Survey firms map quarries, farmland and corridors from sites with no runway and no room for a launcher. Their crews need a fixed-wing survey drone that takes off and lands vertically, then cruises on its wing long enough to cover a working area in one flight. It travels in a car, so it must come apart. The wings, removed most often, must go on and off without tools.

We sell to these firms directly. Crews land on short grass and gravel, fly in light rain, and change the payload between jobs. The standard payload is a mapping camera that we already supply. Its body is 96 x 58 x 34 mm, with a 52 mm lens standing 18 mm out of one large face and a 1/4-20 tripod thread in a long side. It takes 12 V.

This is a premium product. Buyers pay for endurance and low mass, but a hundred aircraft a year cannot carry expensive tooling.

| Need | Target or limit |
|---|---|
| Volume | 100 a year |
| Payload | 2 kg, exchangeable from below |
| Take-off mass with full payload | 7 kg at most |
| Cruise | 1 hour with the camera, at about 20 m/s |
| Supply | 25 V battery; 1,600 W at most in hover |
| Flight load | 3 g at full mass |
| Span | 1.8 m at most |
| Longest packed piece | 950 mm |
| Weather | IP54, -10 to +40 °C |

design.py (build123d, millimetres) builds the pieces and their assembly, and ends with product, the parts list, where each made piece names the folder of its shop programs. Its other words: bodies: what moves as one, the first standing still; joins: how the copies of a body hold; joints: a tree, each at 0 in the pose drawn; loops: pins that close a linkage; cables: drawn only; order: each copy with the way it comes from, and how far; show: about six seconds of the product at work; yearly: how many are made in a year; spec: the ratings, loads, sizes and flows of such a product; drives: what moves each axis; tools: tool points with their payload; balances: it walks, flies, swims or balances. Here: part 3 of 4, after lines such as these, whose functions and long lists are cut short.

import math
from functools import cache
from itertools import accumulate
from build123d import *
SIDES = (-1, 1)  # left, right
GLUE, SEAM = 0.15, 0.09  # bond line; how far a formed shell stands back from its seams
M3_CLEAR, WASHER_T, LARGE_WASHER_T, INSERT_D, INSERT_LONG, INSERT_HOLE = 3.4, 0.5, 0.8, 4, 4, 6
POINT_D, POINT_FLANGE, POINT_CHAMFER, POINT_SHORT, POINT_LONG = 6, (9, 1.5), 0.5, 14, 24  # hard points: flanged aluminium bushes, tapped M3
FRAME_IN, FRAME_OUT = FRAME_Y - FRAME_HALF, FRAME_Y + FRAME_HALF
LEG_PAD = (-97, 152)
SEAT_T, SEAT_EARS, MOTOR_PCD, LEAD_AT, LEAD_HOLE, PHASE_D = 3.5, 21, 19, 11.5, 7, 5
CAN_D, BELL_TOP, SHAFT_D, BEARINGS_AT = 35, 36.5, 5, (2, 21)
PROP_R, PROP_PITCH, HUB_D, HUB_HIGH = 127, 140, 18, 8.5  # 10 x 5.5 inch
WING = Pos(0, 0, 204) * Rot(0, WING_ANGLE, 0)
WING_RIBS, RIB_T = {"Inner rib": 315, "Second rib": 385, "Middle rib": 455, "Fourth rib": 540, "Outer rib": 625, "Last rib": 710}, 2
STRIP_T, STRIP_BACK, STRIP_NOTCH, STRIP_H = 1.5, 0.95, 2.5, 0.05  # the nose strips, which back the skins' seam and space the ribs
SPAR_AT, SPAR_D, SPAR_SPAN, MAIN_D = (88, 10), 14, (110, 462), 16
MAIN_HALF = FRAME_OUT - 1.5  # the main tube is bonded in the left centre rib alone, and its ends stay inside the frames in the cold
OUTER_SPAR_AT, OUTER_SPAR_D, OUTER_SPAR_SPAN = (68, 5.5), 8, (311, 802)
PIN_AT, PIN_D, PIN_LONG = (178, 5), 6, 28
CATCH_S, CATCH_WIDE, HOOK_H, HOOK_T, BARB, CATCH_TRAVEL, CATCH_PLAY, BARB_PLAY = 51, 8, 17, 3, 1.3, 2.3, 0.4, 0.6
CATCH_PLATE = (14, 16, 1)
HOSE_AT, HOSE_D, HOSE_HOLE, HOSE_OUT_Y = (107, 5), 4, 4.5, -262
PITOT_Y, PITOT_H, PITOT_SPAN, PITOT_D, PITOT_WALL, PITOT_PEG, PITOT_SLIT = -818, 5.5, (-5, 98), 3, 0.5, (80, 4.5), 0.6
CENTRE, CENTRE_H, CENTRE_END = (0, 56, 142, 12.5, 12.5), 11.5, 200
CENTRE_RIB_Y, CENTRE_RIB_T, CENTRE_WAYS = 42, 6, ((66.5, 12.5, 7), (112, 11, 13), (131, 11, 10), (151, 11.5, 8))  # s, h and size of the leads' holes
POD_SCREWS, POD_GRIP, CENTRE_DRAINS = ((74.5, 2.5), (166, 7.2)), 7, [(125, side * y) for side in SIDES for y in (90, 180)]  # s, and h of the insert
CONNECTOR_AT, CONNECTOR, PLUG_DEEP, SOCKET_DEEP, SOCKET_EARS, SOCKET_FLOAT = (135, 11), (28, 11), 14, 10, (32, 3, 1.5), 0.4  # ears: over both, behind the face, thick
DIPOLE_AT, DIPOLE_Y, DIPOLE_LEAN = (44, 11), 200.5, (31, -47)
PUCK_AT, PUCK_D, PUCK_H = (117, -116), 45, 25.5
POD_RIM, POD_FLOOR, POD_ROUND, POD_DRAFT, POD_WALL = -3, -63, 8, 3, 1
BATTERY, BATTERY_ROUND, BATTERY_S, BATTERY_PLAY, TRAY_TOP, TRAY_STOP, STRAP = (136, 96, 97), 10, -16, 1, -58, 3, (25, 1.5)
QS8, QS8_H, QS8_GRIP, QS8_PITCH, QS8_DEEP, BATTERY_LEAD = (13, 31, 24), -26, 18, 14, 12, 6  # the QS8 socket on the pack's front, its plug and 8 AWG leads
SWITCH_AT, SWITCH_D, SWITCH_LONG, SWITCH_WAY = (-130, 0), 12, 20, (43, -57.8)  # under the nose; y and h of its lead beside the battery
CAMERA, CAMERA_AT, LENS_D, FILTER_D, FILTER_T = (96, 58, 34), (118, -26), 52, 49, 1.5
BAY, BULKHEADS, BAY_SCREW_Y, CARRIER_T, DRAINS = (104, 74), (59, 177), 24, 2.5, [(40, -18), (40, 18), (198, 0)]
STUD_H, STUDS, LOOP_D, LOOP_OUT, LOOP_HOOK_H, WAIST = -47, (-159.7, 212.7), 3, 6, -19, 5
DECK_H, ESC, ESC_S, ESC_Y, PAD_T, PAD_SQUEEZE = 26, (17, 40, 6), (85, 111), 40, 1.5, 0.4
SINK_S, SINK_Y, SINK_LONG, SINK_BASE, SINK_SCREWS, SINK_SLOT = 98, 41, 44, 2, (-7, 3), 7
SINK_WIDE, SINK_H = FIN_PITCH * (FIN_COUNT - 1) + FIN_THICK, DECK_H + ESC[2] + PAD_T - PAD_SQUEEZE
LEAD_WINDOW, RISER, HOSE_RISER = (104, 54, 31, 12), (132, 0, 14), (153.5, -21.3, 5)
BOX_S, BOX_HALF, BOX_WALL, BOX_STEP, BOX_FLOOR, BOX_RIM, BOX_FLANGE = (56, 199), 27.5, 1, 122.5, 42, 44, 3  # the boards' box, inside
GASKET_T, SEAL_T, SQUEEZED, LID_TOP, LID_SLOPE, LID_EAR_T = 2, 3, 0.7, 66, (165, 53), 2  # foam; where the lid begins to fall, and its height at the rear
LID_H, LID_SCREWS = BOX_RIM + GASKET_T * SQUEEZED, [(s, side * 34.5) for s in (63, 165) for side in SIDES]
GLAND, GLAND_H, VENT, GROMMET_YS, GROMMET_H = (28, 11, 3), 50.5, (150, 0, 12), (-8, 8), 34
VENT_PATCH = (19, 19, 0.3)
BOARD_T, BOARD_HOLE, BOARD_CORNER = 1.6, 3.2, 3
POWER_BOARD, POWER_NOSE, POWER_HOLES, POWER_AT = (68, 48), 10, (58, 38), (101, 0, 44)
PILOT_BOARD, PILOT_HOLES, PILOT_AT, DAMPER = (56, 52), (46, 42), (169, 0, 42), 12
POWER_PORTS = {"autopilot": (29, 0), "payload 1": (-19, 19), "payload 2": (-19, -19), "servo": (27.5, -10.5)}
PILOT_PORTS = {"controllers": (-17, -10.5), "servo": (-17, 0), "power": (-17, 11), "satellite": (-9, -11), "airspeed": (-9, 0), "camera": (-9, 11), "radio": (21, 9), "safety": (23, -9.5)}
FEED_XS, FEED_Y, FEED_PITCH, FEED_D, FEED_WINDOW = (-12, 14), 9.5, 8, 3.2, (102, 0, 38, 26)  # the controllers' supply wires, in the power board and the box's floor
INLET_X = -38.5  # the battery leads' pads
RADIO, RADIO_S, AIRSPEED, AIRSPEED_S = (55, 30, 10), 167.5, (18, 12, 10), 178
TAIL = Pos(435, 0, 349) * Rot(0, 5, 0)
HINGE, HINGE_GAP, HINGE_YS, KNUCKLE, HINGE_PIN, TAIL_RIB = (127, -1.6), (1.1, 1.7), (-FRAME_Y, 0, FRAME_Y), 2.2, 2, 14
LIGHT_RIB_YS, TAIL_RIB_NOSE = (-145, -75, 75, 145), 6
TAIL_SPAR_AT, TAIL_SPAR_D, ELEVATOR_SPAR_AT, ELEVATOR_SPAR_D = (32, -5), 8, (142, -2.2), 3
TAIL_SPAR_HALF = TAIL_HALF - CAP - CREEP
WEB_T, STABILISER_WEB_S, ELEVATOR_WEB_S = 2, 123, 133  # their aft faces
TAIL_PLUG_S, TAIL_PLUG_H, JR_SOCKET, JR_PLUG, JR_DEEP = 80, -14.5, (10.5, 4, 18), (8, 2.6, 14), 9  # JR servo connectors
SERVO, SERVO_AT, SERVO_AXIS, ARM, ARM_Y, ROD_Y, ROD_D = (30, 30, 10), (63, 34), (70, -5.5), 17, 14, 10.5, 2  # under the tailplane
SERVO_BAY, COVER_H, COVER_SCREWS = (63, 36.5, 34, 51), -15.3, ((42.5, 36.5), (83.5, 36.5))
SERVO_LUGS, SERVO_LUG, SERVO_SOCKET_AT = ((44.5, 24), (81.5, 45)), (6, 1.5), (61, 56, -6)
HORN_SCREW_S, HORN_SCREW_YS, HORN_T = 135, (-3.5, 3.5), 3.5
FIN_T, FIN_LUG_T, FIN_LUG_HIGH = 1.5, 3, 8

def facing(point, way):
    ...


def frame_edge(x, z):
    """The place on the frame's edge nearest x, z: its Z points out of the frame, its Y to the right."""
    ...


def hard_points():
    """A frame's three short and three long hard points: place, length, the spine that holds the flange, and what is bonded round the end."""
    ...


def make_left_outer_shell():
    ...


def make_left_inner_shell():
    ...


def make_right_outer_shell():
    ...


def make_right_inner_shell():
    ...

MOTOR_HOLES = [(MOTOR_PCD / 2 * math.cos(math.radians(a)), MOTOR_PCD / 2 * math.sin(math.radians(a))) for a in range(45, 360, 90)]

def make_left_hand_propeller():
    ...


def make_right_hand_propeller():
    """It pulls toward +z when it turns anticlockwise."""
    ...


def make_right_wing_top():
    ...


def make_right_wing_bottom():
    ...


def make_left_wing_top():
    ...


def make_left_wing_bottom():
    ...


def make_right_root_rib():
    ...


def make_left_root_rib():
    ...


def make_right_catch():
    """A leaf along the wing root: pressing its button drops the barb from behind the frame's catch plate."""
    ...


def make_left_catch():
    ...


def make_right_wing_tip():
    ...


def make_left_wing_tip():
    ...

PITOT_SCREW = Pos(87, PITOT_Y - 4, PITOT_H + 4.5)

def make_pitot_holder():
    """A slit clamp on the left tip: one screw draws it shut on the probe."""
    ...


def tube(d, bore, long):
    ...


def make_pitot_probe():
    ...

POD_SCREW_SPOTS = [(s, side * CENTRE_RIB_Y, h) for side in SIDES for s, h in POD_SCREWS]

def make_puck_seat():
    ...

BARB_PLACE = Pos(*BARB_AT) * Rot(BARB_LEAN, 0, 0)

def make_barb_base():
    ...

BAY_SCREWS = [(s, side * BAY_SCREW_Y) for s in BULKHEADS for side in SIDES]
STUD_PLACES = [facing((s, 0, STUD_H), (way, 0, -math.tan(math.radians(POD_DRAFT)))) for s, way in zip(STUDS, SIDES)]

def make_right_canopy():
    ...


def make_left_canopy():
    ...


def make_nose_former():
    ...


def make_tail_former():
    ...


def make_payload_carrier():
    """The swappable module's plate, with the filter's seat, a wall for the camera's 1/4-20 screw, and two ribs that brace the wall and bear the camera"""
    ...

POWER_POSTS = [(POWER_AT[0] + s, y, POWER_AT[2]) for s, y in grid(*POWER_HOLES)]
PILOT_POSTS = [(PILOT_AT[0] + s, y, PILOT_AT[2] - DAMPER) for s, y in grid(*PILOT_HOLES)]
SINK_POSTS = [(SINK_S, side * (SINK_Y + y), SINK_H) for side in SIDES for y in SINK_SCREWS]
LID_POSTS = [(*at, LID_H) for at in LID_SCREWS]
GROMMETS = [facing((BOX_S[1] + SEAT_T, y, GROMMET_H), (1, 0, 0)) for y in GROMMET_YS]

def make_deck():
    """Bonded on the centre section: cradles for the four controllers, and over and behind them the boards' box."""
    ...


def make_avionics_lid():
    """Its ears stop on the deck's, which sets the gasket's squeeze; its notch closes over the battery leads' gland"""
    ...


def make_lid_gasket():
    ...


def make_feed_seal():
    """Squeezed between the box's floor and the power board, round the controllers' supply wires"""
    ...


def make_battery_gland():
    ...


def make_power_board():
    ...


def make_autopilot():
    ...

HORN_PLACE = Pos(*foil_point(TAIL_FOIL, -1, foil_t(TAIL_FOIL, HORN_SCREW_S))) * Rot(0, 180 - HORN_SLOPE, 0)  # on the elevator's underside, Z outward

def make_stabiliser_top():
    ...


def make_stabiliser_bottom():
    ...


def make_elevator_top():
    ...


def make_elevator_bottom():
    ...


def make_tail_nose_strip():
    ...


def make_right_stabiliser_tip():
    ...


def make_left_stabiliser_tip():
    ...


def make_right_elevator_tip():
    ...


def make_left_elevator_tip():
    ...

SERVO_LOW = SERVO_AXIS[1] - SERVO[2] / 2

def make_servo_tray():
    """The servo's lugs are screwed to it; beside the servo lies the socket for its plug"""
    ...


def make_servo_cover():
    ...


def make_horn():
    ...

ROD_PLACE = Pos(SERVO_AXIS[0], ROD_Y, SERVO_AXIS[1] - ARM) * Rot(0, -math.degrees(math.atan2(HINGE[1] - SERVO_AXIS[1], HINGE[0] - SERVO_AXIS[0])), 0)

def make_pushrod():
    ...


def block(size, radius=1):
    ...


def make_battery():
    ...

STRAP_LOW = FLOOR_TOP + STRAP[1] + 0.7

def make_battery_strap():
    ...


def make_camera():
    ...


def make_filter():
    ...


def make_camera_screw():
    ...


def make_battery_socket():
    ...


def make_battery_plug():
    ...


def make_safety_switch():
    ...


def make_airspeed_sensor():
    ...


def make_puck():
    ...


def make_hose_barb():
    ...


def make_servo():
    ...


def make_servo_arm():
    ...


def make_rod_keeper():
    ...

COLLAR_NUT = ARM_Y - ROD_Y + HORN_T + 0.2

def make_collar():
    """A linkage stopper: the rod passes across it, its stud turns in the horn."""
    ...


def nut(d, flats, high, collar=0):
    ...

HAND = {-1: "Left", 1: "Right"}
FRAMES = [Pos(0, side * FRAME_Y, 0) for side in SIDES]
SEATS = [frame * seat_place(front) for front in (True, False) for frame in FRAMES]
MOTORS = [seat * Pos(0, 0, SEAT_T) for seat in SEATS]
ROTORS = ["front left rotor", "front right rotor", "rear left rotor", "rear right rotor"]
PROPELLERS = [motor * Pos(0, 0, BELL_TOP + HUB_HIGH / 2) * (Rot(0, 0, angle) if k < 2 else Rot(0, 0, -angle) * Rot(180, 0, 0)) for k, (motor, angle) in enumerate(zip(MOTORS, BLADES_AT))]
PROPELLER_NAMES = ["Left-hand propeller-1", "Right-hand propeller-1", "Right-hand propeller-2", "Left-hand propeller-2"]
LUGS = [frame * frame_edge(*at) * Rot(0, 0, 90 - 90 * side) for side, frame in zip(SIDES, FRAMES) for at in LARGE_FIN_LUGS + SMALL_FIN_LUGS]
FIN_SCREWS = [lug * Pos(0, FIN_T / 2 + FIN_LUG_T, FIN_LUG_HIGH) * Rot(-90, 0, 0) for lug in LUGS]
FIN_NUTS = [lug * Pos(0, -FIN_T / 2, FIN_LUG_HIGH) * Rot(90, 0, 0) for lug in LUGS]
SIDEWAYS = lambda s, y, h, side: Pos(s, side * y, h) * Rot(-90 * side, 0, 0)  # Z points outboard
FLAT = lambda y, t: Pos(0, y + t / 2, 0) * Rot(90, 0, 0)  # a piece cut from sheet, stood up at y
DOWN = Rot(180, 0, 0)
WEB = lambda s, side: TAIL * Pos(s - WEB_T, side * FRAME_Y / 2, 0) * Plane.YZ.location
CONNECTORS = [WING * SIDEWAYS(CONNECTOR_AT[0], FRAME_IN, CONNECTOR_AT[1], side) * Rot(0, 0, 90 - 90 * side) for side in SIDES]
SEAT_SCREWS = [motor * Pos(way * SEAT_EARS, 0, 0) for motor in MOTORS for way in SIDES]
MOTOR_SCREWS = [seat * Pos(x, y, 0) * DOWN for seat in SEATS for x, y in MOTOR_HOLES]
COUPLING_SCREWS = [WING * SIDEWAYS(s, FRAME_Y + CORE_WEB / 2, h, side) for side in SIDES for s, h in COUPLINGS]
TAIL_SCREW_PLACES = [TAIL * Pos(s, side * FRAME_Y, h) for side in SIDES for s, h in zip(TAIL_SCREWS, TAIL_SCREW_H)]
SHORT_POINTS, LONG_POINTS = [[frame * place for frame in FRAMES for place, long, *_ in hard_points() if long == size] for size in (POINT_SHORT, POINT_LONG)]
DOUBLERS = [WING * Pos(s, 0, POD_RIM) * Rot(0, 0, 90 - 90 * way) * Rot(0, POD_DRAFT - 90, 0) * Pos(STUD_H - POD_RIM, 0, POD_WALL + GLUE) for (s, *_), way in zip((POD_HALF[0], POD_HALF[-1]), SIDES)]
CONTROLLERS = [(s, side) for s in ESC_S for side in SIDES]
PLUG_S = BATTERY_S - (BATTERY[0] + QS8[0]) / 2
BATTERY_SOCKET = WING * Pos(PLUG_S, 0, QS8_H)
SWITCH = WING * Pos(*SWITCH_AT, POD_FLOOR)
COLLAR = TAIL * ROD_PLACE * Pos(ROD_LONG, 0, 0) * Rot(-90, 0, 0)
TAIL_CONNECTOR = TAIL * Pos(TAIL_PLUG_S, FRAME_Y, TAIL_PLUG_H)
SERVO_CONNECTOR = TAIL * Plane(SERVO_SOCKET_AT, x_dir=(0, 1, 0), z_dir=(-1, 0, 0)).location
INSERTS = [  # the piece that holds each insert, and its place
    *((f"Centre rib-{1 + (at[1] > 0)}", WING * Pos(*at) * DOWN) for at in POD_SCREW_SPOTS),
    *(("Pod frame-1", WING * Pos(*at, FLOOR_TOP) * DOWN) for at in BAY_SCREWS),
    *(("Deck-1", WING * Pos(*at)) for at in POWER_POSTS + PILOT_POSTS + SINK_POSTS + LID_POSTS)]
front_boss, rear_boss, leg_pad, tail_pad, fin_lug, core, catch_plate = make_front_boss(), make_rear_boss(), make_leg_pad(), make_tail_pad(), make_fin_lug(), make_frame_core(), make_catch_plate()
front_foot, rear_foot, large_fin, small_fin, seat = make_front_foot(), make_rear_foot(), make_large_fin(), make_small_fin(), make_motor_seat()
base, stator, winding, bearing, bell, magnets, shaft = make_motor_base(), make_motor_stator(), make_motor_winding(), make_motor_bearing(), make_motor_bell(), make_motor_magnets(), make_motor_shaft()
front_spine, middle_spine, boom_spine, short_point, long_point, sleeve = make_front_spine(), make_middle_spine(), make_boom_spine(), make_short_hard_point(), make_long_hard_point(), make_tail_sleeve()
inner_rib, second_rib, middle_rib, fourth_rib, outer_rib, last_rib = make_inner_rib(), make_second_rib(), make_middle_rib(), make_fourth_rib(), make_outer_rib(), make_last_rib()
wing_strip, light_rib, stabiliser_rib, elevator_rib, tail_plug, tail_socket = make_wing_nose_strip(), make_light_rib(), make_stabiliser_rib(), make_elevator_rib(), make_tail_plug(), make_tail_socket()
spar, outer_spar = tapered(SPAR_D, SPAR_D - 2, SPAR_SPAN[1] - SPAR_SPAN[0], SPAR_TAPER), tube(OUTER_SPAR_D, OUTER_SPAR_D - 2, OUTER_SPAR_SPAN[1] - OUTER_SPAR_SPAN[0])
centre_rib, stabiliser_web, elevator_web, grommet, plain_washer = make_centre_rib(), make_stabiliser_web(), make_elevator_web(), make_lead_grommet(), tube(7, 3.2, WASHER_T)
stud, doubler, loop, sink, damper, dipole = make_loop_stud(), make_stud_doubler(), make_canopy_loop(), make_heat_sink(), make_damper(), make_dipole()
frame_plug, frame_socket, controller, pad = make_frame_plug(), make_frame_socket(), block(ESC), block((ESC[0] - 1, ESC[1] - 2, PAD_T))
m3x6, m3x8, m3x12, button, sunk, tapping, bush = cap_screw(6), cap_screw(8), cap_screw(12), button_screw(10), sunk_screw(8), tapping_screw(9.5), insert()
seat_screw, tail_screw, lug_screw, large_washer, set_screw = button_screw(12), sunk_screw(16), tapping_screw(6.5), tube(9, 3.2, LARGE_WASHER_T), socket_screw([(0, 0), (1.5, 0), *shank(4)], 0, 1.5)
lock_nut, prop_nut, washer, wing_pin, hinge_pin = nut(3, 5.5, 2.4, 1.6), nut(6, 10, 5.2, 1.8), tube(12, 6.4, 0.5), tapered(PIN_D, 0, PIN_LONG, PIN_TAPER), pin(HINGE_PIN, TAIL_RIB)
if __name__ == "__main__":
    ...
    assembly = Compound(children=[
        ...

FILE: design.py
        *[WING * place * Pos(0, 0, GLUE) * stud for place in STUD_PLACES],  # Loop stud
        *[place * doubler for place in DOUBLERS],  # Stud doubler
        *[WING * Pos(*at, POD_FLOOR - CARRIER_T) * DOWN * m3x8 for at in BAY_SCREWS],  # Screw M3x8
        *[place * plain_washer for place in SEAT_SCREWS],  # Washer M3
        *[place * Pos(0, 0, WASHER_T) * seat_screw for place in SEAT_SCREWS],  # Seat screw
        *[place * large_washer for place in COUPLING_SCREWS],  # Large washer
        *[place * Pos(0, 0, LARGE_WASHER_T) * m3x12 for place in COUPLING_SCREWS],  # Screw M3x12
        *[WING * Pos(s, y, h - POD_GRIP) * DOWN * m3x12 for s, y, h in POD_SCREW_SPOTS],  # Screw M3x12
        *[place * short_point for place in SHORT_POINTS],  # Short hard point
        *[place * long_point for place in LONG_POINTS + COUPLING_SCREWS],  # Long hard point
        *[place * bush for _, place in INSERTS],  # Insert
        WING * make_deck(),  # Deck-1
        *[WING * Pos(s, side * ESC_Y, DECK_H) * controller for s, side in CONTROLLERS],  # Speed controller
        *[WING * Pos(s, side * ESC_Y, DECK_H + ESC[2]) * pad for s, side in CONTROLLERS],  # Thermal pad
        *[WING * Pos(SINK_S, side * SINK_Y, SINK_H) * Rot(0, 0, 90 - 90 * side) * sink for side in SIDES],  # Heat sink
        WING * Pos(*POWER_AT) * make_power_board(),  # Power board-1
        WING * Pos(*PILOT_AT) * make_autopilot(),  # Autopilot-1
        *[WING * Pos(*at) * damper for at in PILOT_POSTS],  # Damper
        *[WING * Pos(*at) * Pos(0, 0, high) * m3x6 for posts, high in ((SINK_POSTS, SINK_BASE), (POWER_POSTS, BOARD_T), (PILOT_POSTS, DAMPER + BOARD_T), (LID_POSTS, LID_EAR_T)) for at in posts],  # Screw M3x6
        WING * Pos(0, 0, BOX_FLOOR) * make_feed_seal(),  # Feed seal-1
        WING * Pos(0, 0, BOX_RIM) * make_lid_gasket(),  # Lid gasket-1
        WING * Pos(BOX_S[0] - GLAND[2], 0, LID_H) * Plane.YZ.location * make_battery_gland(),  # Battery gland-1
        WING * make_avionics_lid(),  # Avionics lid-1
        WING * Pos(*VENT[:2], LID_TOP) * block(VENT_PATCH, 4),  # Vent-1
        SWITCH * make_safety_switch(),  # Safety switch-1
        SWITCH * Pos(0, 0, POD_WALL) * nut(SWITCH_D, 14, 2),  # Switch nut-1
        BATTERY_SOCKET * make_battery_socket(),  # Battery socket-1
        BATTERY_SOCKET * Pos(0, 0, QS8[2]) * make_battery_plug(),  # Battery plug-1
        WING * Pos(RADIO_S, 0, DECK_H) * block(RADIO),  # Radio-1
        WING * Pos(AIRSPEED_S, HOSE_RISER[1], DECK_H) * make_airspeed_sensor(),  # Airspeed sensor-1
        WING * make_puck_seat(),  # Puck seat-1
        WING * Pos(*PUCK_AT, PUCK_H) * make_puck(),  # Satellite puck-1
        WING * make_barb_base(),  # Barb base-1
        WING * BARB_PLACE * make_hose_barb(),  # Hose barb-1
        *[WING * Pos(DIPOLE_AT[0], side * DIPOLE_Y, DIPOLE_AT[1]) * Rot(0, lean, 0) * Rot(0, 0, 90 - 90 * side) * dipole for side, lean in zip(SIDES, DIPOLE_LEAN)],  # Dipole
        WING * Pos(BATTERY_S, 0, TRAY_TOP) * make_battery(),  # Battery-1
        WING * Pos(BATTERY_S, 0, STRAP_LOW) * make_battery_strap(),  # Battery strap-1
        WING * make_payload_carrier(),  # Payload carrier-1
        WING * Pos(CAMERA_AT[0], 0, POD_FLOOR - FILTER_T) * make_filter(),  # Filter-1
        WING * Pos(CAMERA_AT[0], 0, CAMERA_AT[1]) * make_camera(),  # Camera-1
        WING * SIDEWAYS(CAMERA_AT[0], CAMERA[1] / 2 + 3.5, CAMERA_AT[1], -1) * make_camera_screw(),  # Camera screw-1
        Pos() * make_left_canopy(),  # Left canopy-1
        Pos() * make_right_canopy(),  # Right canopy-1
        WING * make_nose_former(),  # Nose former-1
        WING * make_tail_former(),  # Tail former-1
        *[WING * Pos(s + way * LOOP_OUT, 0, STUD_H) * Rot(90, 0, 0) * Rot(0, 90, 0) * loop for s, way in zip(STUDS, SIDES)],  # Canopy loop
        FRAMES[0] * make_left_inner_shell(),  # Left inner shell-1
        FRAMES[0] * make_left_outer_shell(),  # Left outer shell-1
        FRAMES[1] * make_right_inner_shell(),  # Right inner shell-1
        FRAMES[1] * make_right_outer_shell(),  # Right outer shell-1
        *[frame * front_spine for frame in FRAMES],  # Front spine
        *[frame * middle_spine for frame in FRAMES],  # Middle spine
        *[frame * boom_spine for frame in FRAMES],  # Boom spine
        *[frame * WING * core for frame in FRAMES],  # Frame core
        *[frame * WING * Pos(CATCH_S, 0, 0) * FLAT(0, CATCH_PLATE[2]) * catch_plate for frame in FRAMES],  # Catch plate
        *[place * frame_socket for place in CONNECTORS],  # Frame socket
        *[place * front_boss for place in SEATS[:2]],  # Front boss
        *[place * rear_boss for place in SEATS[2:]],  # Rear boss
        *[frame * leg_pad for frame in FRAMES],  # Leg pad
        *[frame * TAIL * tail_pad for frame in FRAMES],  # Tail pad
        *[place * tail_socket for place in (TAIL_CONNECTOR, SERVO_CONNECTOR)],  # Tail socket
        *[frame * front_foot for frame in FRAMES],  # Front foot
        *[frame * rear_foot for frame in FRAMES],  # Rear foot
        *[place * fin_lug for place in LUGS],  # Fin lug
        *[frame * FLAT(0, FIN_T) * large_fin for frame in FRAMES],  # Large fin
        *[frame * FLAT(0, FIN_T) * small_fin for frame in FRAMES],  # Small fin
        *[place * button for place in FIN_SCREWS],  # Fin screw
        *[place * lock_nut for place in FIN_NUTS],  # Fin nut
        *[place * seat for place in SEATS],  # Motor seat
        *[motor * Pos(LEAD_AT, 0, 0) * grommet for motor in MOTORS],  # Lead grommet
        *[WING * place * grommet for place in GROMMETS],  # Lead grommet
        *[place * sunk for place in MOTOR_SCREWS],  # Motor screw
        *[motor * base for motor in MOTORS],  # Motor base
        *[motor * stator for motor in MOTORS],  # Motor stator
        *[motor * winding for motor in MOTORS],  # Motor winding
        *[motor * Pos(0, 0, z) * bearing for motor in MOTORS for z in BEARINGS_AT],  # Motor bearing
        *[motor * bell for motor in MOTORS],  # Motor bell
        *[motor * magnets for motor in MOTORS],  # Motor magnets
        *[motor * shaft for motor in MOTORS],  # Motor shaft
        *[PROPELLERS[k] * make_left_hand_propeller() for k in (0, 3)],  # Left-hand propeller
        *[PROPELLERS[k] * make_right_hand_propeller() for k in (1, 2)],  # Right-hand propeller
        *[motor * Pos(0, 0, BELL_TOP + HUB_HIGH) * washer for motor in MOTORS],  # Lock washer
        *[motor * Pos(0, 0, BELL_TOP + HUB_HIGH + 0.5) * prop_nut for motor in MOTORS],  # Propeller nut
        WING * make_left_wing_bottom(),  # Left wing bottom-1
        WING * make_left_wing_top(),  # Left wing top-1
        WING * make_right_wing_bottom(),  # Right wing bottom-1
        WING * make_right_wing_top(),  # Right wing top-1
        WING * make_left_root_rib(),  # Left root rib-1
        WING * make_right_root_rib(),  # Right root rib-1
        WING * make_left_wing_tip(),  # Left wing tip-1
        WING * make_right_wing_tip(),  # Right wing tip-1
        WING * make_left_catch(),  # Left catch-1
        WING * make_right_catch(),  # Right catch-1
        *[WING * FLAT(side * WING_RIBS["Inner rib"], RIB_T) * inner_rib for side in SIDES],  # Inner rib
        *[WING * FLAT(side * WING_RIBS["Second rib"], RIB_T) * second_rib for side in SIDES],  # Second rib
        *[WING * FLAT(side * WING_RIBS["Middle rib"], RIB_T) * middle_rib for side in SIDES],  # Middle rib
        *[WING * FLAT(side * WING_RIBS["Fourth rib"], RIB_T) * fourth_rib for side in SIDES],  # Fourth rib
        *[WING * FLAT(side * WING_RIBS["Outer rib"], RIB_T) * outer_rib for side in SIDES],  # Outer rib
        *[WING * FLAT(side * WING_RIBS["Last rib"], RIB_T) * last_rib for side in SIDES],  # Last rib
        *[WING * Pos(0, 0, STRIP_H) * turn * wing_strip for turn in (Pos(0, 0, STRIP_T) * DOWN, Pos())],  # Wing nose strip
        *[WING * SIDEWAYS(SPAR_AT[0], SPAR_SPAN[0], SPAR_AT[1], side) * spar for side in SIDES],  # Wing spar
        *[WING * SIDEWAYS(OUTER_SPAR_AT[0], OUTER_SPAR_SPAN[0], OUTER_SPAR_AT[1], side) * outer_spar for side in SIDES],  # Outer spar
        *[WING * SIDEWAYS(PIN_AT[0], FRAME_OUT - PIN_LONG / 2, PIN_AT[1], side) * wing_pin for side in SIDES],  # Wing pin
        WING * make_pitot_holder(),  # Pitot holder-1
        WING * facing((PITOT_SPAN[0], PITOT_Y, PITOT_H), (1, 0, 0)) * make_pitot_probe(),  # Pitot probe-1
        WING * PITOT_SCREW * tapping,  # Pitot screw-1
        TAIL * make_stabiliser_top(),  # Stabiliser top-1
        TAIL * make_stabiliser_bottom(),  # Stabiliser bottom-1
        TAIL * make_left_stabiliser_tip(),  # Left stabiliser tip-1
        TAIL * make_right_stabiliser_tip(),  # Right stabiliser tip-1
        *[TAIL * Pos(0, y, 0) * stabiliser_rib for y in HINGE_YS],  # Stabiliser rib
        *[TAIL * FLAT(y, RIB_T) * light_rib for y in LIGHT_RIB_YS],  # Light rib
        TAIL * Pos(0, 0, -STRIP_T) * make_tail_nose_strip(),  # Tail nose strip-1
        TAIL * SIDEWAYS(TAIL_SPAR_AT[0], -TAIL_SPAR_HALF, TAIL_SPAR_AT[1], 1) * tube(TAIL_SPAR_D, TAIL_SPAR_D - 1, 2 * TAIL_SPAR_HALF),  # Tail spar-1
        *[WEB(STABILISER_WEB_S, side) * stabiliser_web for side in SIDES],  # Stabiliser web
        *[place * tail_plug for place in (TAIL_CONNECTOR, SERVO_CONNECTOR)],  # Tail plug
        *[place * sleeve for place in TAIL_SCREW_PLACES],  # Tail sleeve
        *[place * tail_screw for place in TAIL_SCREW_PLACES],  # Tail screw
        TAIL * make_servo_tray(),  # Servo tray-1
        TAIL * make_servo_cover(),  # Servo cover-1
        TAIL * Pos(*SERVO_AT, SERVO_AXIS[1]) * make_servo(),  # Servo-1
        TAIL * Pos(SERVO_AXIS[0], ARM_Y, SERVO_AXIS[1]) * make_servo_arm(),  # Servo arm-1
        *[TAIL * Pos(*at, SERVO_LOW) * DOWN * lug_screw for at in SERVO_LUGS],  # Servo screw
        *[TAIL * Pos(*at, COVER_H) * DOWN * tapping for at in COVER_SCREWS],  # Tapping screw
        *[TAIL * HORN_PLACE * Pos(0, y, HORN_T) * tapping for y in HORN_SCREW_YS],  # Tapping screw
        TAIL * make_elevator_top(),  # Elevator top-1
        TAIL * make_elevator_bottom(),  # Elevator bottom-1
        TAIL * make_left_elevator_tip(),  # Left elevator tip-1
        TAIL * make_right_elevator_tip(),  # Right elevator tip-1
        *[TAIL * Pos(0, y, 0) * elevator_rib for y in HINGE_YS],  # Elevator rib
        *[TAIL * SIDEWAYS(HINGE[0], y - TAIL_RIB / 2, HINGE[1], 1) * hinge_pin for y in HINGE_YS],  # Hinge pin
        TAIL * SIDEWAYS(ELEVATOR_SPAR_AT[0], -TAIL_SPAR_HALF, ELEVATOR_SPAR_AT[1], 1) * tube(ELEVATOR_SPAR_D, ELEVATOR_SPAR_D - 1, 2 * TAIL_SPAR_HALF),  # Elevator spar-1
        *[WEB(ELEVATOR_WEB_S, side) * elevator_web for side in SIDES],  # Elevator web
        TAIL * make_horn(),  # Horn-1
        TAIL * ROD_PLACE * make_pushrod(),  # Pushrod-1
        COLLAR * make_collar(),  # Collar-1
        COLLAR * Pos(0, 0, -ROD_D / 2 - 4) * DOWN * set_screw,  # Collar screw-1
        COLLAR * Pos(0, 0, COLLAR_NUT) * nut(2, 4, 1.6),  # Collar nut-1
        TAIL * ROD_PLACE * SIDEWAYS(0, ARM_Y - ROD_Y + 2.3, 0, 1) * make_rod_keeper(),  # Rod keeper-1
    ])


# ---- The product

def copies(name, *numbers):
    return [f"{name}-{n}" for n in numbers]


def axis(place):
    return [round(v, 5) + 0.0 for v in Plane(place).z_dir]


def spot(place):
    return [round(v, 3) + 0.0 for v in place.position]


def put(names, place=None, travel=30):
    """A step of the order: the copies come from where the place's Z points."""
    names = [names] if isinstance(names, str) else names
    return {"put": names, **({"from": axis(place), "travel": travel} if place else {})}


def slid(names, *moves):
    """A step along several straight moves, each a place whose Z is its way, and a length; listed from the copies' place outward."""
    return {"put": names, "path": [[round(v * long, 3) for v in axis(place)] for place, long in moves]}


def group(name, *steps):
    return {"group": name, "steps": list(steps)}


def glued(first, *others):
    return [[first, other, "glue"] for other in others]


def inserts_in(holder):
    return [put(f"Insert-{n}", place, 8) for n, (name, place) in enumerate(INSERTS, 1) if name == holder]


def cable(d, finish, *runs):
    """A lead through corners, bent round each at a little over three diameters; each run is a place and corners in it."""
    corners = [(place * Pos(*corner)).position for place, *some in runs for corner in some]
    ways = [(b - a).normalized() for a, b in zip(corners, corners[1:])]
    marks = [(corners[0], ways[0])]
    for corner, before, after in zip(corners[1:], ways, ways[1:]):
        lead = 3.1 * d * math.tan(math.radians(before.get_angle(after)) / 2) if before.get_angle(after) > 30 else 2 * d
        marks += [(corner - before * lead, before), (corner + after * lead, after)]
    marks.append((corners[-1], ways[-1]))
    marks = [mark for mark, following in zip(marks, marks[1:] + [None]) if not following or (following[0] - mark[0]).length > 1]
    return {"d": d, "finish": finish, "through": [["airframe", [round(v, 2) for v in point], [round(v, 3) for v in way]] for point, way in marks]}


def ribbon(apart, *runs, signals=1):
    """Plus, minus and signal cores side by side."""
    cores = (PLUS, WIRE, *[SIGNAL] * signals)
    return [cable(1.1, finish, *[(Pos(Vector(apart) * (k - (len(cores) - 1) / 2)) * place, *corners) for place, *corners in runs]) for k, finish in enumerate(cores)]


UP, UNDER, AFT, AHEAD, TAIL_UP, TAIL_UNDER, TAIL_AFT = WING, WING * DOWN, WING * Rot(0, 90, 0), WING * Rot(0, -90, 0), TAIL, TAIL * DOWN, TAIL * Rot(0, 90, 0)
OUT = {side: Rot(-90 * side, 0, 0) for side in SIDES}
RED, BLACK, MATT, CARBON = "#d3141b paint", "#0c0c0d paint", "black plastic", "#1b1b1d plastic"
MOTOR = "brushless outrunner motor 2816, 800 rpm/V, 25 V, 29 A, 44 A peak, magnets N42SH"
SERVO_UNIT = "thin wing servo 30 x 10 x 30, metal gears 250:1, 5 V, 0.6 N m"
MOTOR_FIXED, MOTOR_TURNING = ("Motor base", "Motor stator", "Motor winding"), ("Motor bell", "Motor magnets", "Motor shaft")


def made(material, finish, *names):
    return {name: {"folder": name.lower().replace(" ", "_"), "material": material, "finish": finish} for name in names}


def bought(what, finish, material, grams, threads=None):
    return {"bought": what, "finish": finish, "material": material, "grams": grams, **({"threads": threads} if threads else {})}


def carbon_tube(d, bore, long, ends=""):
    section = f"tube {d} x {bore}" if bore else f"rod {d}"
    return bought(f"carbon fibre {section}, {long:g} long{ends}", CARBON, "carbon fibre", round(1.55e-3 * math.pi / 4 * (d * d - bore * bore) * long, 1))


def thread(male, d, pitch, start, end):
    return {"male": male, "d": d, "pitch": pitch, "from": list(start), "to": list(end)}


def both(name):
    return f"Left {name}", f"Right {name}"


def frame_points(n):
    """The hard points of frame n by name, each with its spine and with what is bonded round its end."""
    return [(f"{'Short' if long == POINT_SHORT else 'Long'} hard point-{3 * n - 2 + k % 3}", f"{spine}-{n}", f"{holder}-{n}") for k, (_, long, spine, holder) in enumerate(hard_points())]


def frame_steps(n, side):
    hand, mine = HAND[side], range(4 * n - 3, 4 * n + 1)
    steps = [group(f"{hand} core", put(f"Frame core-{n}"), put(f"Catch plate-{n}", UP), put(f"Frame socket-{n}", UP))]
    for k in (n - 1, n + 1):
        motor = [f"{name}-{k + 1}" for name in MOTOR_FIXED + MOTOR_TURNING] + copies("Motor bearing", 2 * k + 1, 2 * k + 2)
        steps.append(group(ROTORS[k], put(f"Motor seat-{k + 1}"), put(f"Lead grommet-{k + 1}", SEATS[k], 8), put(motor, SEATS[k]), put(copies("Motor screw", *range(4 * k + 1, 4 * k + 5)), SEATS[k] * DOWN, 12)))
    spines = [f"{name} spine-{n}" for name in ("Front", "Middle", "Boom")]
    steps += [group(f"{spine} with hard points", put(spine), put([point for point, holder, _ in frame_points(n) if holder == spine], OUT[1], 15)) for spine in spines]
    frame = [put(f"{hand} inner shell-1"), *(put(f"@{spine} with hard points", OUT[side]) for spine in spines),
             put(f"@{hand} core", OUT[side]), put(f"{hand} outer shell-1", OUT[side]), put(f"Front boss-{n}", SEATS[n - 1]), put(f"Rear boss-{n}", SEATS[n + 1])]
    frame += [put(f"Leg pad-{n}", frame_edge(*LEG_PAD)), put(f"Tail pad-{n}", TAIL_UP), *[put("Tail socket-1", TAIL_UP)] * (side > 0),
              put(f"Front foot-{n}", Rot(0, 185, 0)), put(f"Rear foot-{n}", Rot(0, 148, 0), 40), *(put(f"Fin lug-{m}", LUGS[m - 1], 10) for m in mine),
              put([f"Large fin-{n}", f"Small fin-{n}"], OUT[-side]), put(copies("Fin screw", *mine), OUT[side], 15), put(copies("Fin nut", *mine), OUT[-side], 12)]
    for k in (n - 1, n + 1):
        frame += [put(f"@{ROTORS[k]}", SEATS[k]), *(put(copies(name, 2 * k + 1, 2 * k + 2), SEATS[k], 50) for name in ("Washer M3", "Seat screw"))]
    return steps + [group(f"{hand} frame", *frame)]


def wing_steps(n, side):
    hand, outward, inward = HAND[side], OUT[side], OUT[-side]
    pitot = [put("Pitot holder-1", outward), put("Pitot probe-1", AHEAD, 40), put("Pitot screw-1", UP, 12)] * (side < 0)
    ribs = lambda start, end: [put(f"{name}-{n}", outward, end - y + 5) for name, y in WING_RIBS.items() if start < y < end]
    return [group(f"{hand} wing frame", put(f"Wing spar-{n}"), put(f"{hand} root rib-1", inward, 145), *ribs(*SPAR_SPAN), put(f"Outer spar-{n}", outward, 160), *ribs(SPAR_SPAN[1], OUTER_SPAR_SPAN[1]),
                  put(f"{hand} wing tip-1", outward), put(f"Wing nose strip-{n}", AHEAD, 45), put(f"Wing pin-{n}", inward), put(f"{hand} catch-1", UP)),
            group(f"{hand} wing", put(f"{hand} wing bottom-1"), put(f"@{hand} wing frame", UP), put(f"{hand} wing top-1", UP), *pitot)]

# Leads and hoses are laid in frames, wing, tailplane and centre section before these are closed; what is fitted later plugs on to them.
order = [
    *(step for n, side in enumerate(SIDES, 1) for step in frame_steps(n, side) + wing_steps(n, side)),
    *(group(f"hinge {n}", put(f"Stabiliser rib-{n}"), *[put(copies("Tail sleeve", n, n + 1), TAIL_UP, 12)] * (n != 2), put(f"Elevator rib-{n}", TAIL_AFT), put(f"Hinge pin-{n}", OUT[1], 20)) for n in (1, 2, 3)),
    group("tail frame", put("Tail spar-1"), put("@hinge 2", OUT[1], 305), put(copies("Light rib", 3, 4), OUT[1], 230), put(copies("Light rib", 1, 2), OUT[-1], 230), put("@hinge 3", OUT[1], 90), put("@hinge 1", OUT[-1], 90),
          put("Elevator spar-1", OUT[1], 530), *(put(f"{HAND[side]} {name} tip-1", OUT[side]) for side in SIDES for name in ("stabiliser", "elevator")), put("Tail nose strip-1", TAIL * Rot(0, -90, 0), 15)),
    group("linkage", put("Pushrod-1"), put("Collar-1", TAIL * ROD_PLACE * Rot(0, 90, 0), 15), put("Collar screw-1", OUT[-1], 10)),
    group("tailplane", put("Stabiliser top-1"), put("@tail frame", TAIL_UNDER), put(["Servo tray-1", *copies("Stabiliser web", 1, 2)], TAIL_UNDER), put("Tail socket-2", TAIL_UNDER), put("Stabiliser bottom-1", TAIL_UNDER),
          put("Elevator top-1", TAIL_UP), put(copies("Elevator web", 1, 2), TAIL_UNDER), put("Elevator bottom-1", TAIL_UNDER),
          slid(["Tail plug-2"], (SERVO_CONNECTOR, JR_DEEP + 0.5), (TAIL_UNDER, 20)), put(["Servo-1", "Servo arm-1"], TAIL_UNDER), put(copies("Servo screw", 1, 2), TAIL_UNDER, 12),
          put("Servo cover-1", TAIL_UNDER), put(copies("Tapping screw", 1, 2), TAIL_UNDER, 12), put("Horn-1", TAIL * HORN_PLACE), put(copies("Tapping screw", 3, 4), TAIL * HORN_PLACE, 12),
          put("@linkage", OUT[-1], 15), put(["Collar nut-1", "Rod keeper-1"], OUT[1], 8)),
    group("bulkheads", put("Pod frame-1"), *inserts_in("Pod frame-1")),
    group("pod", put("Pod-1"), *(put(f"Stud doubler-{n}", place, 10) for n, place in enumerate(DOUBLERS, 1)), put("Battery tray-1", UP, 70), put("Loop stud-1", AHEAD, 10), put("Loop stud-2", AFT, 10),
          put("Safety switch-1", UNDER), put("Switch nut-1", UP, 70)),
    group("payload", put("Payload carrier-1"), put("Filter-1", UP, 60), put("Camera-1", UP, 70), put("Camera screw-1", OUT[-1], 15)),
    group("canopy", put("Right canopy-1"), put(["Nose former-1", "Tail former-1"], OUT[-1], 50), put("Left canopy-1", OUT[-1], 80)),
    group("centre frame", put("Main tube-1"), *(step for n, side in enumerate(SIDES, 1) for step in (
        put(f"Centre rib-{n}", OUT[side], 195), *inserts_in(f"Centre rib-{n}"), put(f"{HAND[side]} coupling-1", OUT[side], 50), put(copies("Long hard point", 2 * n + 5, 2 * n + 6), OUT[-side], 35), put(f"Frame plug-{n}", OUT[side])))),
    group("centre lid", put("Centre top-1"), put("Puck seat-1", UP), put("Satellite puck-1", UP), put("Barb base-1", UP), put("Hose barb-1", WING * BARB_PLACE, 20)),
    group("deck", put("Deck-1"), *inserts_in("Deck-1"), put(copies("Lead grommet", 5, 6), AFT, 8)),
    group("pack", put("Battery-1"), put("Battery socket-1", AHEAD, 10)),
    group("lid", put("Avionics lid-1"), put("Vent-1", UP, 5)),
    put("Centre bottom-1"), put("@centre frame", UP), put("@centre lid", UP), put("@bulkheads", UNDER), put(copies("Screw M3x12", 5, 6, 7, 8), UNDER, 14), put("@pod", UNDER, 70), put("@deck", UP),
    put("Dipole-1", OUT[1], 10), put("Dipole-2", OUT[-1], 10),
    put("Airspeed sensor-1", UP), put("Radio-1", UP), put(copies("Damper", 1, 2, 3, 4), UP), put("Feed seal-1", UP), put("Power board-1", UP), put("Autopilot-1", UP), put(copies("Screw M3x6", *range(5, 13)), UP),
    *(step for n, side in enumerate(SIDES, 1) for step in (
        slid(copies("Speed controller", n, n + 2), (UP, 7.5), (OUT[side], 50)), slid(copies("Thermal pad", n, n + 2), (UP, 2), (OUT[side], 50)), slid([f"Heat sink-{n}"], (UP, 1), (OUT[side], 50)))),
    put(copies("Screw M3x6", 1, 2, 3, 4), UP), put("Lid gasket-1", UP), put("Battery gland-1", UP), put("@lid", UP), put(copies("Screw M3x6", 13, 14, 15, 16), UP),
    *(step for n, side in enumerate(SIDES, 1) for step in (put(f"@{HAND[side]} frame", OUT[side], 40), *(put(copies(name, 2 * n - 1, 2 * n), OUT[side], 25) for name in ("Large washer", "Screw M3x12")))),
    put("Tail plug-1", TAIL_UP, 15), put("@tailplane", TAIL_UP, 40), put(copies("Tail screw", 1, 2, 3, 4), TAIL_UP),
    *(put(f"@{HAND[side]} wing", OUT[side], 130) for side in SIDES),
    *(put(name, MOTORS[k], 25) for k in range(4) for name in (PROPELLER_NAMES[k], f"Lock washer-{k + 1}", f"Propeller nut-{k + 1}")),
    put("@payload", UNDER, 70), put(copies("Screw M3x8", 1, 2, 3, 4), UNDER, 15),
    put("@pack", UP, 110), {"put": ["Battery strap-1"], "in_place": "threaded"}, put("Battery plug-1", UP, 14),
    put("@canopy", UP, 150), {"put": copies("Canopy loop", 1, 2), "in_place": "tied"}]  # hooked on from below

# Every M3 screw without a lock nut has a locking patch. Those in motors and hard points take 1.2 N m, metal on metal; those in inserts are run in until they seat, and take 0.3 N m more.
# Bond faces are masked from the paint, and the aluminium ones are etched and primed.
joins = [
    *glued("Centre top-1", "Centre bottom-1", "Deck-1", "Puck seat-1", "Barb base-1"), *glued("Pod frame-1", "Centre bottom-1", "Pod-1"), *glued("Pod-1", "Battery tray-1", "Loop stud-1", "Loop stud-2"),
    *glued("Centre rib-1", "Main tube-1"), *(join for n in (1, 2) for join in glued(f"Stud doubler-{n}", "Pod-1", f"Loop stud-{n}")),
    *glued("Puck seat-1", "Satellite puck-1"), *glued("Barb base-1", "Hose barb-1"), *glued("Deck-1", "Radio-1", "Airspeed sensor-1", "Feed seal-1", "Lid gasket-1"), *glued("Avionics lid-1", "Vent-1"), *glued("Lid gasket-1", "Battery gland-1"),
    *([f"Thermal pad-{k}", f"Heat sink-{(k - 1) % 2 + 1}", "glue"] for k in (1, 2, 3, 4)), *([f"Lead grommet-{k}", f"Motor seat-{k}" if k < 5 else "Deck-1", "press"] for k in range(1, 7)),
    *([f"Insert-{n}", holder, "press"] for n, (holder, _) in enumerate(INSERTS, 1)),  # knurled, and melted in with a hot tip
    ["Filter-1", "Payload carrier-1", "glue"], ["Rod keeper-1", "Pushrod-1", "clamp"], ["Pitot holder-1", "Pitot probe-1", "clamp"], ["Battery socket-1", "Battery-1", "glue"],
    ["Collar nut-1", "Collar-1", "glue"],  # thread locker: the nut is left free of the horn
    ["Battery plug-1", "Battery socket-1", "press"], *([f"Tail plug-{n}", f"Tail socket-{n}", "press"] for n in (1, 2)),  # pushed in and pulled out by hand
    ["Battery strap-1", "Battery tray-1", "tie"], ["Battery strap-1", "Battery-1", "tie"],  # drawn tight by its cam buckle
    *glued("Left canopy-1", "Right canopy-1", "Nose former-1", "Tail former-1"), *glued("Right canopy-1", "Nose former-1", "Tail former-1"),
    *([f"Canopy loop-{n}", other, "tie"] for n, former in ((1, "Nose former-1"), (2, "Tail former-1")) for other in (former, f"Loop stud-{n}")),  # stretched over peg and stud
    *glued("Left wing tip-1", "Pitot holder-1"), *glued("Tail pad-2", "Tail socket-1"), *glued("Servo tray-1", "Tail socket-2"),
    *glued("Stabiliser top-1", "Stabiliser bottom-1", "Servo tray-1"), *glued("Stabiliser bottom-1", "Servo tray-1"), *glued("Elevator top-1", "Elevator bottom-1"),
    *(join for name in ["Tail nose strip-1", *copies("Light rib", 1, 2, 3, 4)] for join in glued(name, "Stabiliser top-1", "Stabiliser bottom-1")),
    *(join for n in (1, 3) for join in glued(f"Stabiliser rib-{n}", *copies("Tail sleeve", n, n + 1))),
    *([f"Elevator rib-{n}", f"Hinge pin-{n}", "glue"] for n in (1, 2, 3))]
for name, spar in (("Stabiliser", "Tail spar-1"), ("Elevator", "Elevator spar-1")):
    joins += glued(f"{name} rib-2", spar)
    for rib in copies(f"{name} rib", 1, 2, 3) + [f"{hand} {name.lower()} tip-1" for hand in HAND.values()]:
        joins += glued(rib, f"{name} top-1", f"{name} bottom-1")
    for web in copies(f"{name} web", 1, 2):
        joins += glued(web, f"{name} top-1", f"{name} bottom-1")
for n, hand in enumerate(HAND.values(), 1):
    shells, skins = (f"{hand} inner shell-1", f"{hand} outer shell-1"), (f"{hand} wing top-1", f"{hand} wing bottom-1")
    joins += glued(f"{hand} coupling-1", "Centre top-1", "Centre bottom-1", f"Frame plug-{n}", f"Dipole-{n}", *copies("Long hard point", 2 * n + 5, 2 * n + 6))
    joins += glued(f"Centre rib-{n}", "Centre top-1", "Centre bottom-1")
    joins += glued(*shells) + glued(*skins) + glued(f"Frame core-{n}", f"Catch plate-{n}")
    for point in frame_points(n):
        joins += glued(*point)
    for name in ("Frame core", "Front spine", "Middle spine", "Boom spine", "Front boss", "Rear boss", "Leg pad", "Tail pad", "Front foot", "Rear foot"):
        joins += glued(f"{name}-{n}", *shells)
    for lug in copies("Fin lug", *range(4 * n - 3, 4 * n + 1)):
        joins += glued(lug, *shells)
    for rib in (f"{hand} root rib-1", f"{hand} wing tip-1", f"Wing nose strip-{n}", *(f"{name}-{n}" for name in WING_RIBS)):
        joins += glued(rib, *skins)
    joins += glued(f"{hand} root rib-1", f"Wing spar-{n}", f"Wing pin-{n}") + glued(f"Middle rib-{n}", f"Outer spar-{n}")
    joins += [[f"{hand} catch-1", f"{hand} root rib-1", "glue"], [f"{hand} catch-1", f"Catch plate-{n}", "snap"]]

# Rails: battery 6S, 25.2 V full, about 50 A in hover and 85 A with the full payload on a low pack, 176 A at the motors' peak: the pack's slow 150 A fuse (it holds the peak for over a minute),
#   QS8-S plug (the isolator; 110 A, 180 A peak), 8 AWG leads, power board, shunt.
#   25 V to each 60 A speed controller by a 12 AWG pair, with its own 70 A fuse on the power board; three 14 AWG ETFE phase leads from each, through the frame's connector, to its motor (44 A peak).
#   12 V 2 A twice, from the power board to the payload, whose leads have push-fit plugs and 100 mm of slack, and are drawn taut; 5 V 2 A to the servo alone (1.75 A at stall); 5 V 2 A to the autopilot, and from it to radio, satellite puck and airspeed sensor (1.1 A in all);
#   3.3 V on the autopilot. Each converter has its own fuse. The servo's supply plug has three poles, so that it can't go into a payload's socket of two.
# Signals: the autopilot's timers drive the four controllers and the servo, its serial ports the radio and the puck, its I2C bus (clock and data, a core each) the airspeed sensor, one output the camera's trigger.
# The motors have no brakes or encoders. The stop button is the safety switch under the nose: it carries the 5 V of the controllers' opto inputs, so that no rotor can turn while it is off; its lamp shows when the autopilot has armed.
# The leads are potted with neutral-cure silicone in the box's risers, in its two rear grommets and in its hole for the controllers' signals; barometer and airspeed sensor breathe through the vent
WIRE, PLUS, SIGNAL, HOSE = "black rubber", "red rubber", "white rubber", "#e8e2d8 rubber"
POWER_TOP, OVER_BOARDS, UNDER_PILOT = POWER_AT[2] + BOARD_T, 57, 39
GAP_S = POWER_AT[0] + POWER_BOARD[0] / 2 + 3
PACK_TOP, LEAD_Y = TRAY_TOP + BATTERY[2], 3.6  # LEAD_Y: from a frame's seam, beside the spines' ties


def socket(at, ports, port, high=OVER_BOARDS):
    """Down into a socket of the board at."""
    s, y = at[0] + ports[port][0], ports[port][1]
    return (s, y, high), (s, y, at[2] + BOARD_T)


def to_pilot(port, y, high=OVER_BOARDS):
    """From the gap between the two boards to a socket of the autopilot."""
    return (GAP_S, y, high), *socket(PILOT_AT, PILOT_PORTS, port, high)


def to_pod(y, out, low):
    """From the gap, under the autopilot, out through a grommet and down behind the centre section."""
    return (GAP_S, y, UNDER_PILOT), (BOX_S[1] - 6, out, UNDER_PILOT), (BOX_S[1] + 9, out, GROMMET_H - 3), (BOX_S[1] + 7, out, low)


def servo_core(k, finish):
    """Plus and minus come from the power board, the signal from the autopilot."""
    step = 1.1 * k
    y = step - 2
    end = to_pilot("servo", y) if finish == SIGNAL else ((GAP_S, y, OVER_BOARDS), *socket(POWER_AT, POWER_PORTS, "servo"))
    return cable(1.1, finish, (WING, (143 + step, FRAME_IN - PLUG_DEEP, 11), (143 + step, 100, 11), (CENTRE_WAYS[2][0] + step, 65, 11), (CENTRE_WAYS[2][0] + step, 28, 11), (RISER[0] + 2, y, 11), (GAP_S, y, UNDER_PILOT), *end))


CUPS_H = CONNECTOR_AT[1] + CONNECTOR[1] / 2 + 4
cables = [
    *(cable(BATTERY_LEAD, finish, (WING, (PLUG_S, y, QS8_H + QS8[2] + QS8_GRIP), (PLUG_S, y, PACK_TOP + 3.8), (BATTERY_S - 30, y, PACK_TOP + 3.8), (BATTERY_S + 30, y, GLAND_H), (BOX_S[0] + 1, y, GLAND_H), (POWER_AT[0] + INLET_X + 1, y, POWER_TOP)))
      for y, finish in ((QS8_PITCH / 2, PLUS), (-QS8_PITCH / 2, WIRE))),
    *(cable(FEED_D, finish, (WING, (s + way * FEED_PITCH / 2, side * (ESC_Y - ESC[1] / 2), 29), (POWER_AT[0] + x + way * FEED_PITCH / 2, side * FEED_Y, 29), (POWER_AT[0] + x + way * FEED_PITCH / 2, side * FEED_Y, POWER_AT[2])))
      for s, x in zip(ESC_S, FEED_XS) for side in SIDES for way, finish in ((-1, PLUS), (1, WIRE))),
    *(cable(1.6, SIGNAL, (WING, (s, side * (ESC_Y - ESC[1] / 2), 28), (s + 1, side * 0.8, 28), (BOX_STEP - 3, side * 0.8, GROMMET_H + way), (GAP_S - 9, side * 0.8, GROMMET_H + way), (GAP_S, side * 0.8 - 8 + 2 * way, GROMMET_H + way), *to_pilot("controllers", side * 0.8 - 8 + 2 * way)))
      for s, way in zip(ESC_S, (0.8, -0.8)) for side in SIDES),
    *(cable(PHASE_D, WIRE, (WING, (s, side * LEAD_WINDOW[1], DECK_H), (s + 13, side * LEAD_WINDOW[1], 11), (s + 19, side * 105, 11), (end - 4 * side, side * 150, 11), (end - 4 * side, side * (FRAME_IN - PLUG_DEEP), 11))) for s, end in ((93, 131), (110, 139)) for side in SIDES),
    *(cable(PHASE_D, WIRE, (frame * Pos(0, -side * LEAD_Y, 0) * WING, (128, 0, CUPS_H), (117, 0, 26.5), (30, 0, 25.5)), (frame * Pos(0, -side * LEAD_Y, 0), (-40, 0, 201), (-80, 0, 186)), (seat, (LEAD_AT, 0, -23), (LEAD_AT, 0, SEAT_T + 1.5)))
      for side, frame, seat in zip(SIDES, FRAMES, SEATS[:2])),
    *(cable(PHASE_D, WIRE, (frame * Pos(0, -side * LEAD_Y, 0) * WING, (137, 0, CUPS_H), (148, 0, 24), (185, 0, 21)), (frame * Pos(0, -side * LEAD_Y, 0), (235, 0, 191), (280, 0, 199), (300, 0, 208)), (seat, (LEAD_AT, 0, -27), (LEAD_AT, 0, SEAT_T + 1.5)))
      for side, frame, seat in zip(SIDES, FRAMES, SEATS[2:])),
    *(servo_core(k, finish) for k, finish in ((-1, PLUS), (0, WIRE), (1, SIGNAL))),
    *ribbon((0, 1.1, 0), (FRAMES[1] * WING, (145, -0.5, CUPS_H), (152, LEAD_Y, 23), (185, LEAD_Y, 19)), (FRAMES[1] * Pos(0, LEAD_Y, 0), (235, 0, 183), (285, 0, 194), (338, 0, 241), (392, 0, 283), (440, 0, 305), (478, 0, 306)),
            (TAIL_CONNECTOR, (0, 0, -JR_SOCKET[2] - 6), (0, 0, -JR_SOCKET[2]))),
    *ribbon((0.8, 0, 0.8), (TAIL_CONNECTOR, (0, 0, JR_PLUG[2] - JR_DEEP - 1), (0, 0, 8.6)), (TAIL, (TAIL_PLUG_S, 100, SERVO_SOCKET_AT[2])), (SERVO_CONNECTOR, (18, 0, -JR_SOCKET[2] - 4), (0, 0, -JR_SOCKET[2] - 4), (0, 0, -JR_SOCKET[2] + 0.5))),
    *ribbon((0, 0, 1.1), (SERVO_CONNECTOR, (0, 0, JR_PLUG[2] - JR_DEEP), (0, 0, 10), (SERVO_AT[1] + SERVO[1] / 2 - SERVO_SOCKET_AT[1], 0, 10))),
    *(cable(1.6, WIRE, (WING, (DIPOLE_AT[0] + 3, side * (DIPOLE_Y + 1.5), CENTRE_H), (CENTRE_WAYS[0][0] + 2, side * (DIPOLE_Y + 1.5), CENTRE_H), (CENTRE_WAYS[0][0], side * 34, CENTRE_WAYS[0][1]), (81, side * 16, 20), (RISER[0] - 2, side * 4.5, 19.6),
                        (RISER[0] - 1, side * 4.5, 31), (RADIO_S - RADIO[0] / 2, side * 4.5, 31))) for side in SIDES),
    cable(2, WIRE, (WING, (*PUCK_AT, PUCK_H), (*PUCK_AT, 15), (CENTRE_WAYS[2][0], -60, 12), (CENTRE_WAYS[2][0], -28, 12), (RISER[0] + 2, 2, 12), (GAP_S, 2, UNDER_PILOT), *to_pilot("satellite", 2, OVER_BOARDS + 3))),
    *ribbon((0, 1.1, 0), (WING, (AIRSPEED_S - 5, HOSE_RISER[1] + 2, DECK_H + AIRSPEED[2] - 1), (AIRSPEED_S - 5, HOSE_RISER[1] + 2, UNDER_PILOT), (152, -14, UNDER_PILOT), (GAP_S, -14, UNDER_PILOT), *to_pilot("airspeed", -14, OVER_BOARDS + 5)), signals=2),
    cable(2, WIRE, (WING, *socket(POWER_AT, POWER_PORTS, "autopilot", OVER_BOARDS + 3)[::-1], *socket(PILOT_AT, PILOT_PORTS, "power", OVER_BOARDS + 3))),
    cable(1.6, WIRE, (WING, (RADIO_S - RADIO[0] / 2 + 1.5, 13, 31), (GAP_S - 1.8, 13, 31), (GAP_S - 1.8, 16, OVER_BOARDS), (170, 16, OVER_BOARDS), *socket(PILOT_AT, PILOT_PORTS, "radio", OVER_BOARDS - 4))),
    *(cable(2.5, WIRE, (WING, *socket(POWER_AT, POWER_PORTS, port)[::-1], (91, side * 26, OVER_BOARDS), (124, side * 26, OVER_BOARDS), (GAP_S, side * 18, OVER_BOARDS), *to_pod(side * 12, out + side * 0.9, CAMERA_AT[1]), (CAMERA_AT[0] + CAMERA[0] / 2, out, CAMERA_AT[1])))
      for port, side, out in zip(("payload 2", "payload 1"), SIDES, GROMMET_YS)),
    cable(1.6, WIRE, (WING, *to_pilot("camera", 8)[::-1], *to_pod(8, GROMMET_YS[0] + 1.3, CAMERA_AT[1]), (CAMERA_AT[0] + CAMERA[0] / 2, 0, CAMERA_AT[1]))),
    cable(1.6, WIRE, (WING, *socket(PILOT_AT, PILOT_PORTS, "safety", OVER_BOARDS - 4.5)[::-1], (170, -4, OVER_BOARDS), (GAP_S, 5, OVER_BOARDS), *to_pod(5, GROMMET_YS[1] - 1.3, -40), (185, 31, -42), (172, 33, -43), (150, SWITCH_WAY[0] - 1, -50),
                      (80, *SWITCH_WAY), (-92, *SWITCH_WAY), (SWITCH_AT[0], 20, -30)), (SWITCH, (0, 0, SWITCH_LONG + 13), (0, 0, SWITCH_LONG))),
    cable(HOSE_D, HOSE, (WING, (PITOT_SPAN[1] - 6, PITOT_Y, PITOT_H), (HOSE_AT[0] + 3.5, PITOT_Y, PITOT_H), (HOSE_AT[0], -790, HOSE_AT[1]), (HOSE_AT[0], HOSE_OUT_Y, HOSE_AT[1]), (HOSE_AT[0], HOSE_OUT_Y, 38), (110, -238, 50)), (WING * BARB_PLACE, (0, 0, 33), (0, 0, 4))),
    cable(HOSE_D, HOSE, (WING * BARB_PLACE, (0, 0, -6), (0, 0, -28)), (WING, (118, -135, 6), (CENTRE_WAYS[3][0] - 2, -70, CENTRE_WAYS[3][1] + 3), (HOSE_RISER[0] - 0.5, HOSE_RISER[1], 7.2), (HOSE_RISER[0] - 0.5, HOSE_RISER[1], DECK_H + 7), (AIRSPEED_S - AIRSPEED[0] / 2 - 1, HOSE_RISER[1], DECK_H + 7)))]

HINGE_LINE = {"axis": [0, 1, 0]}
product = {
    "name": "Fixed-wing VTOL survey drone",
    "yearly": 100,
    "balances": True,
    "pieces": {
        **made("aluminium 5052-H32", BLACK, *both("inner shell"), *both("outer shell")),
        **made("ABS", BLACK, "Centre top", "Centre bottom", "Pod"),
        **made("ABS", RED, *both("wing top"), *both("wing bottom"), *both("canopy"), "Stabiliser top", "Stabiliser bottom", "Elevator top", "Elevator bottom", "Large fin", "Small fin"),
        **made("ABS", "white plastic", *WING_RIBS, "Light rib", "Wing nose strip", "Tail nose strip", "Stud doubler"),
        **made("ABS", RED, "Stabiliser web", "Elevator web"),
        **made("PA12", BLACK, "Front boss", "Rear boss", "Leg pad", "Tail pad", "Fin lug", *both("coupling")),
        **made("PA12", RED, *both("root rib"), *both("wing tip"), *both("stabiliser tip"), *both("elevator tip"), "Servo cover", "Horn"),
        **made("PA12", MATT, "Frame core", "Front spine", "Middle spine", "Boom spine", "Centre rib", "Pod frame", "Battery tray", "Deck", "Avionics lid", "Puck seat", "Barb base", "Payload carrier", "Nose former", "Tail former", "Pitot holder", "Stabiliser rib", "Elevator rib", "Servo tray"),
        **made("rubber CR", "#efece0 rubber", "Front foot", "Rear foot"),
        **made("PA12", "#d9c58f plastic", *both("catch")),
        **made("aluminium 6061-T6", "aluminium", "Motor seat", "Loop stud", "Short hard point", "Long hard point", "Tail sleeve"),
        **made("foam", "black rubber", "Lid gasket", "Feed seal", "Battery gland"),
        **made("aluminium 6063-T6", "aluminium", "Heat sink"),
        **made("stainless steel 304", "stainless steel", "Catch plate", "Pushrod"),
        **made("brass C260", "brass", "Pitot probe"),
        **made("FR4", "green plastic", "Power board", "Autopilot"),
        "Main tube": carbon_tube(MAIN_D, SPAR_D + 0.1, 2 * MAIN_HALF, ", bore chamfered"),
        "Wing spar": carbon_tube(SPAR_D, SPAR_D - 2, SPAR_SPAN[1] - SPAR_SPAN[0], ", one end tapered"),
        "Outer spar": carbon_tube(OUTER_SPAR_D, OUTER_SPAR_D - 2, OUTER_SPAR_SPAN[1] - OUTER_SPAR_SPAN[0]),
        "Wing pin": carbon_tube(PIN_D, 0, PIN_LONG, ", one end tapered"),
        "Tail spar": carbon_tube(TAIL_SPAR_D, TAIL_SPAR_D - 1, 2 * TAIL_SPAR_HALF),
        "Elevator spar": carbon_tube(ELEVATOR_SPAR_D, ELEVATOR_SPAR_D - 1, 2 * TAIL_SPAR_HALF),
        "Motor base": bought(MOTOR, "black paint", "aluminium", 9, [thread(False, 3, 0.5, (x, y, 0), (x, y, 5)) for x, y in MOTOR_HOLES]),
        "Motor stator": bought(MOTOR, "steel", "electrical steel", 35),
        "Motor winding": bought(MOTOR, "copper", "copper", 22.5),
        "Motor bearing": bought(MOTOR, "steel", "steel", 2),
        "Motor bell": bought(MOTOR, "#161617 paint", "steel", 37.5),
        "Motor magnets": bought(MOTOR, "nickel", "neodymium", 14),
        "Motor shaft": bought(MOTOR, "steel", "steel", 10, [thread(True, 6, 1, (0, 0, 53.5), (0, 0, 41))]),
        "Left-hand propeller": bought("propeller 10 x 5.5 inch, left hand", "#8f948c plastic", "PA6-GF30", 15),
        "Right-hand propeller": bought("propeller 10 x 5.5 inch, right hand", "#8f948c plastic", "PA6-GF30", 15),
        "Lead grommet": bought("rubber grommet, 5 bore for a 7 hole", "black rubber", "rubber EPDM", 0.1),
        "Speed controller": bought("brushless speed controller 60 A, 25 V, sensorless, opto input, potted to IP67", "#20304a plastic", "FR4", 10),
        "Thermal pad": bought("self-adhesive thermal pad 16 x 38 x 1.5", "grey rubber", "silicone", 2),
        "Servo": bought(SERVO_UNIT, MATT, "aluminium", 21),
        "Servo arm": bought(SERVO_UNIT, MATT, "PA6-GF30", 1),
        "Collar": bought("linkage stopper for 2 rod", "nickel", "brass", 1.6, [thread(False, 3, 0.5, (0, 0, -4), (0, 0, 0)), thread(True, 2, 0.4, (0, 0, COLLAR_NUT + 2.3), (0, 0, COLLAR_NUT - 0.6))]),
        "Rod keeper": bought("push-on retaining clip for 2 rod", "stainless steel", "stainless spring steel", 0.1),
        "Battery": bought("lithium-ion battery 6S6P, 25 V 27 Ah, with slow 150 A fuse, protection and thermistor", "#26282c plastic", "lithium-ion cells", 2700),
        "Battery strap": bought("webbing strap 25 with cam buckle", "black fabric", "fabric", 14),
        "Battery plug": bought("QS8-S anti-spark plug, 110 A, 180 A peak", MATT, "PA6", 16),
        "Battery socket": bought("QS8-S socket, 110 A, 180 A peak", MATT, "PA6", 14),
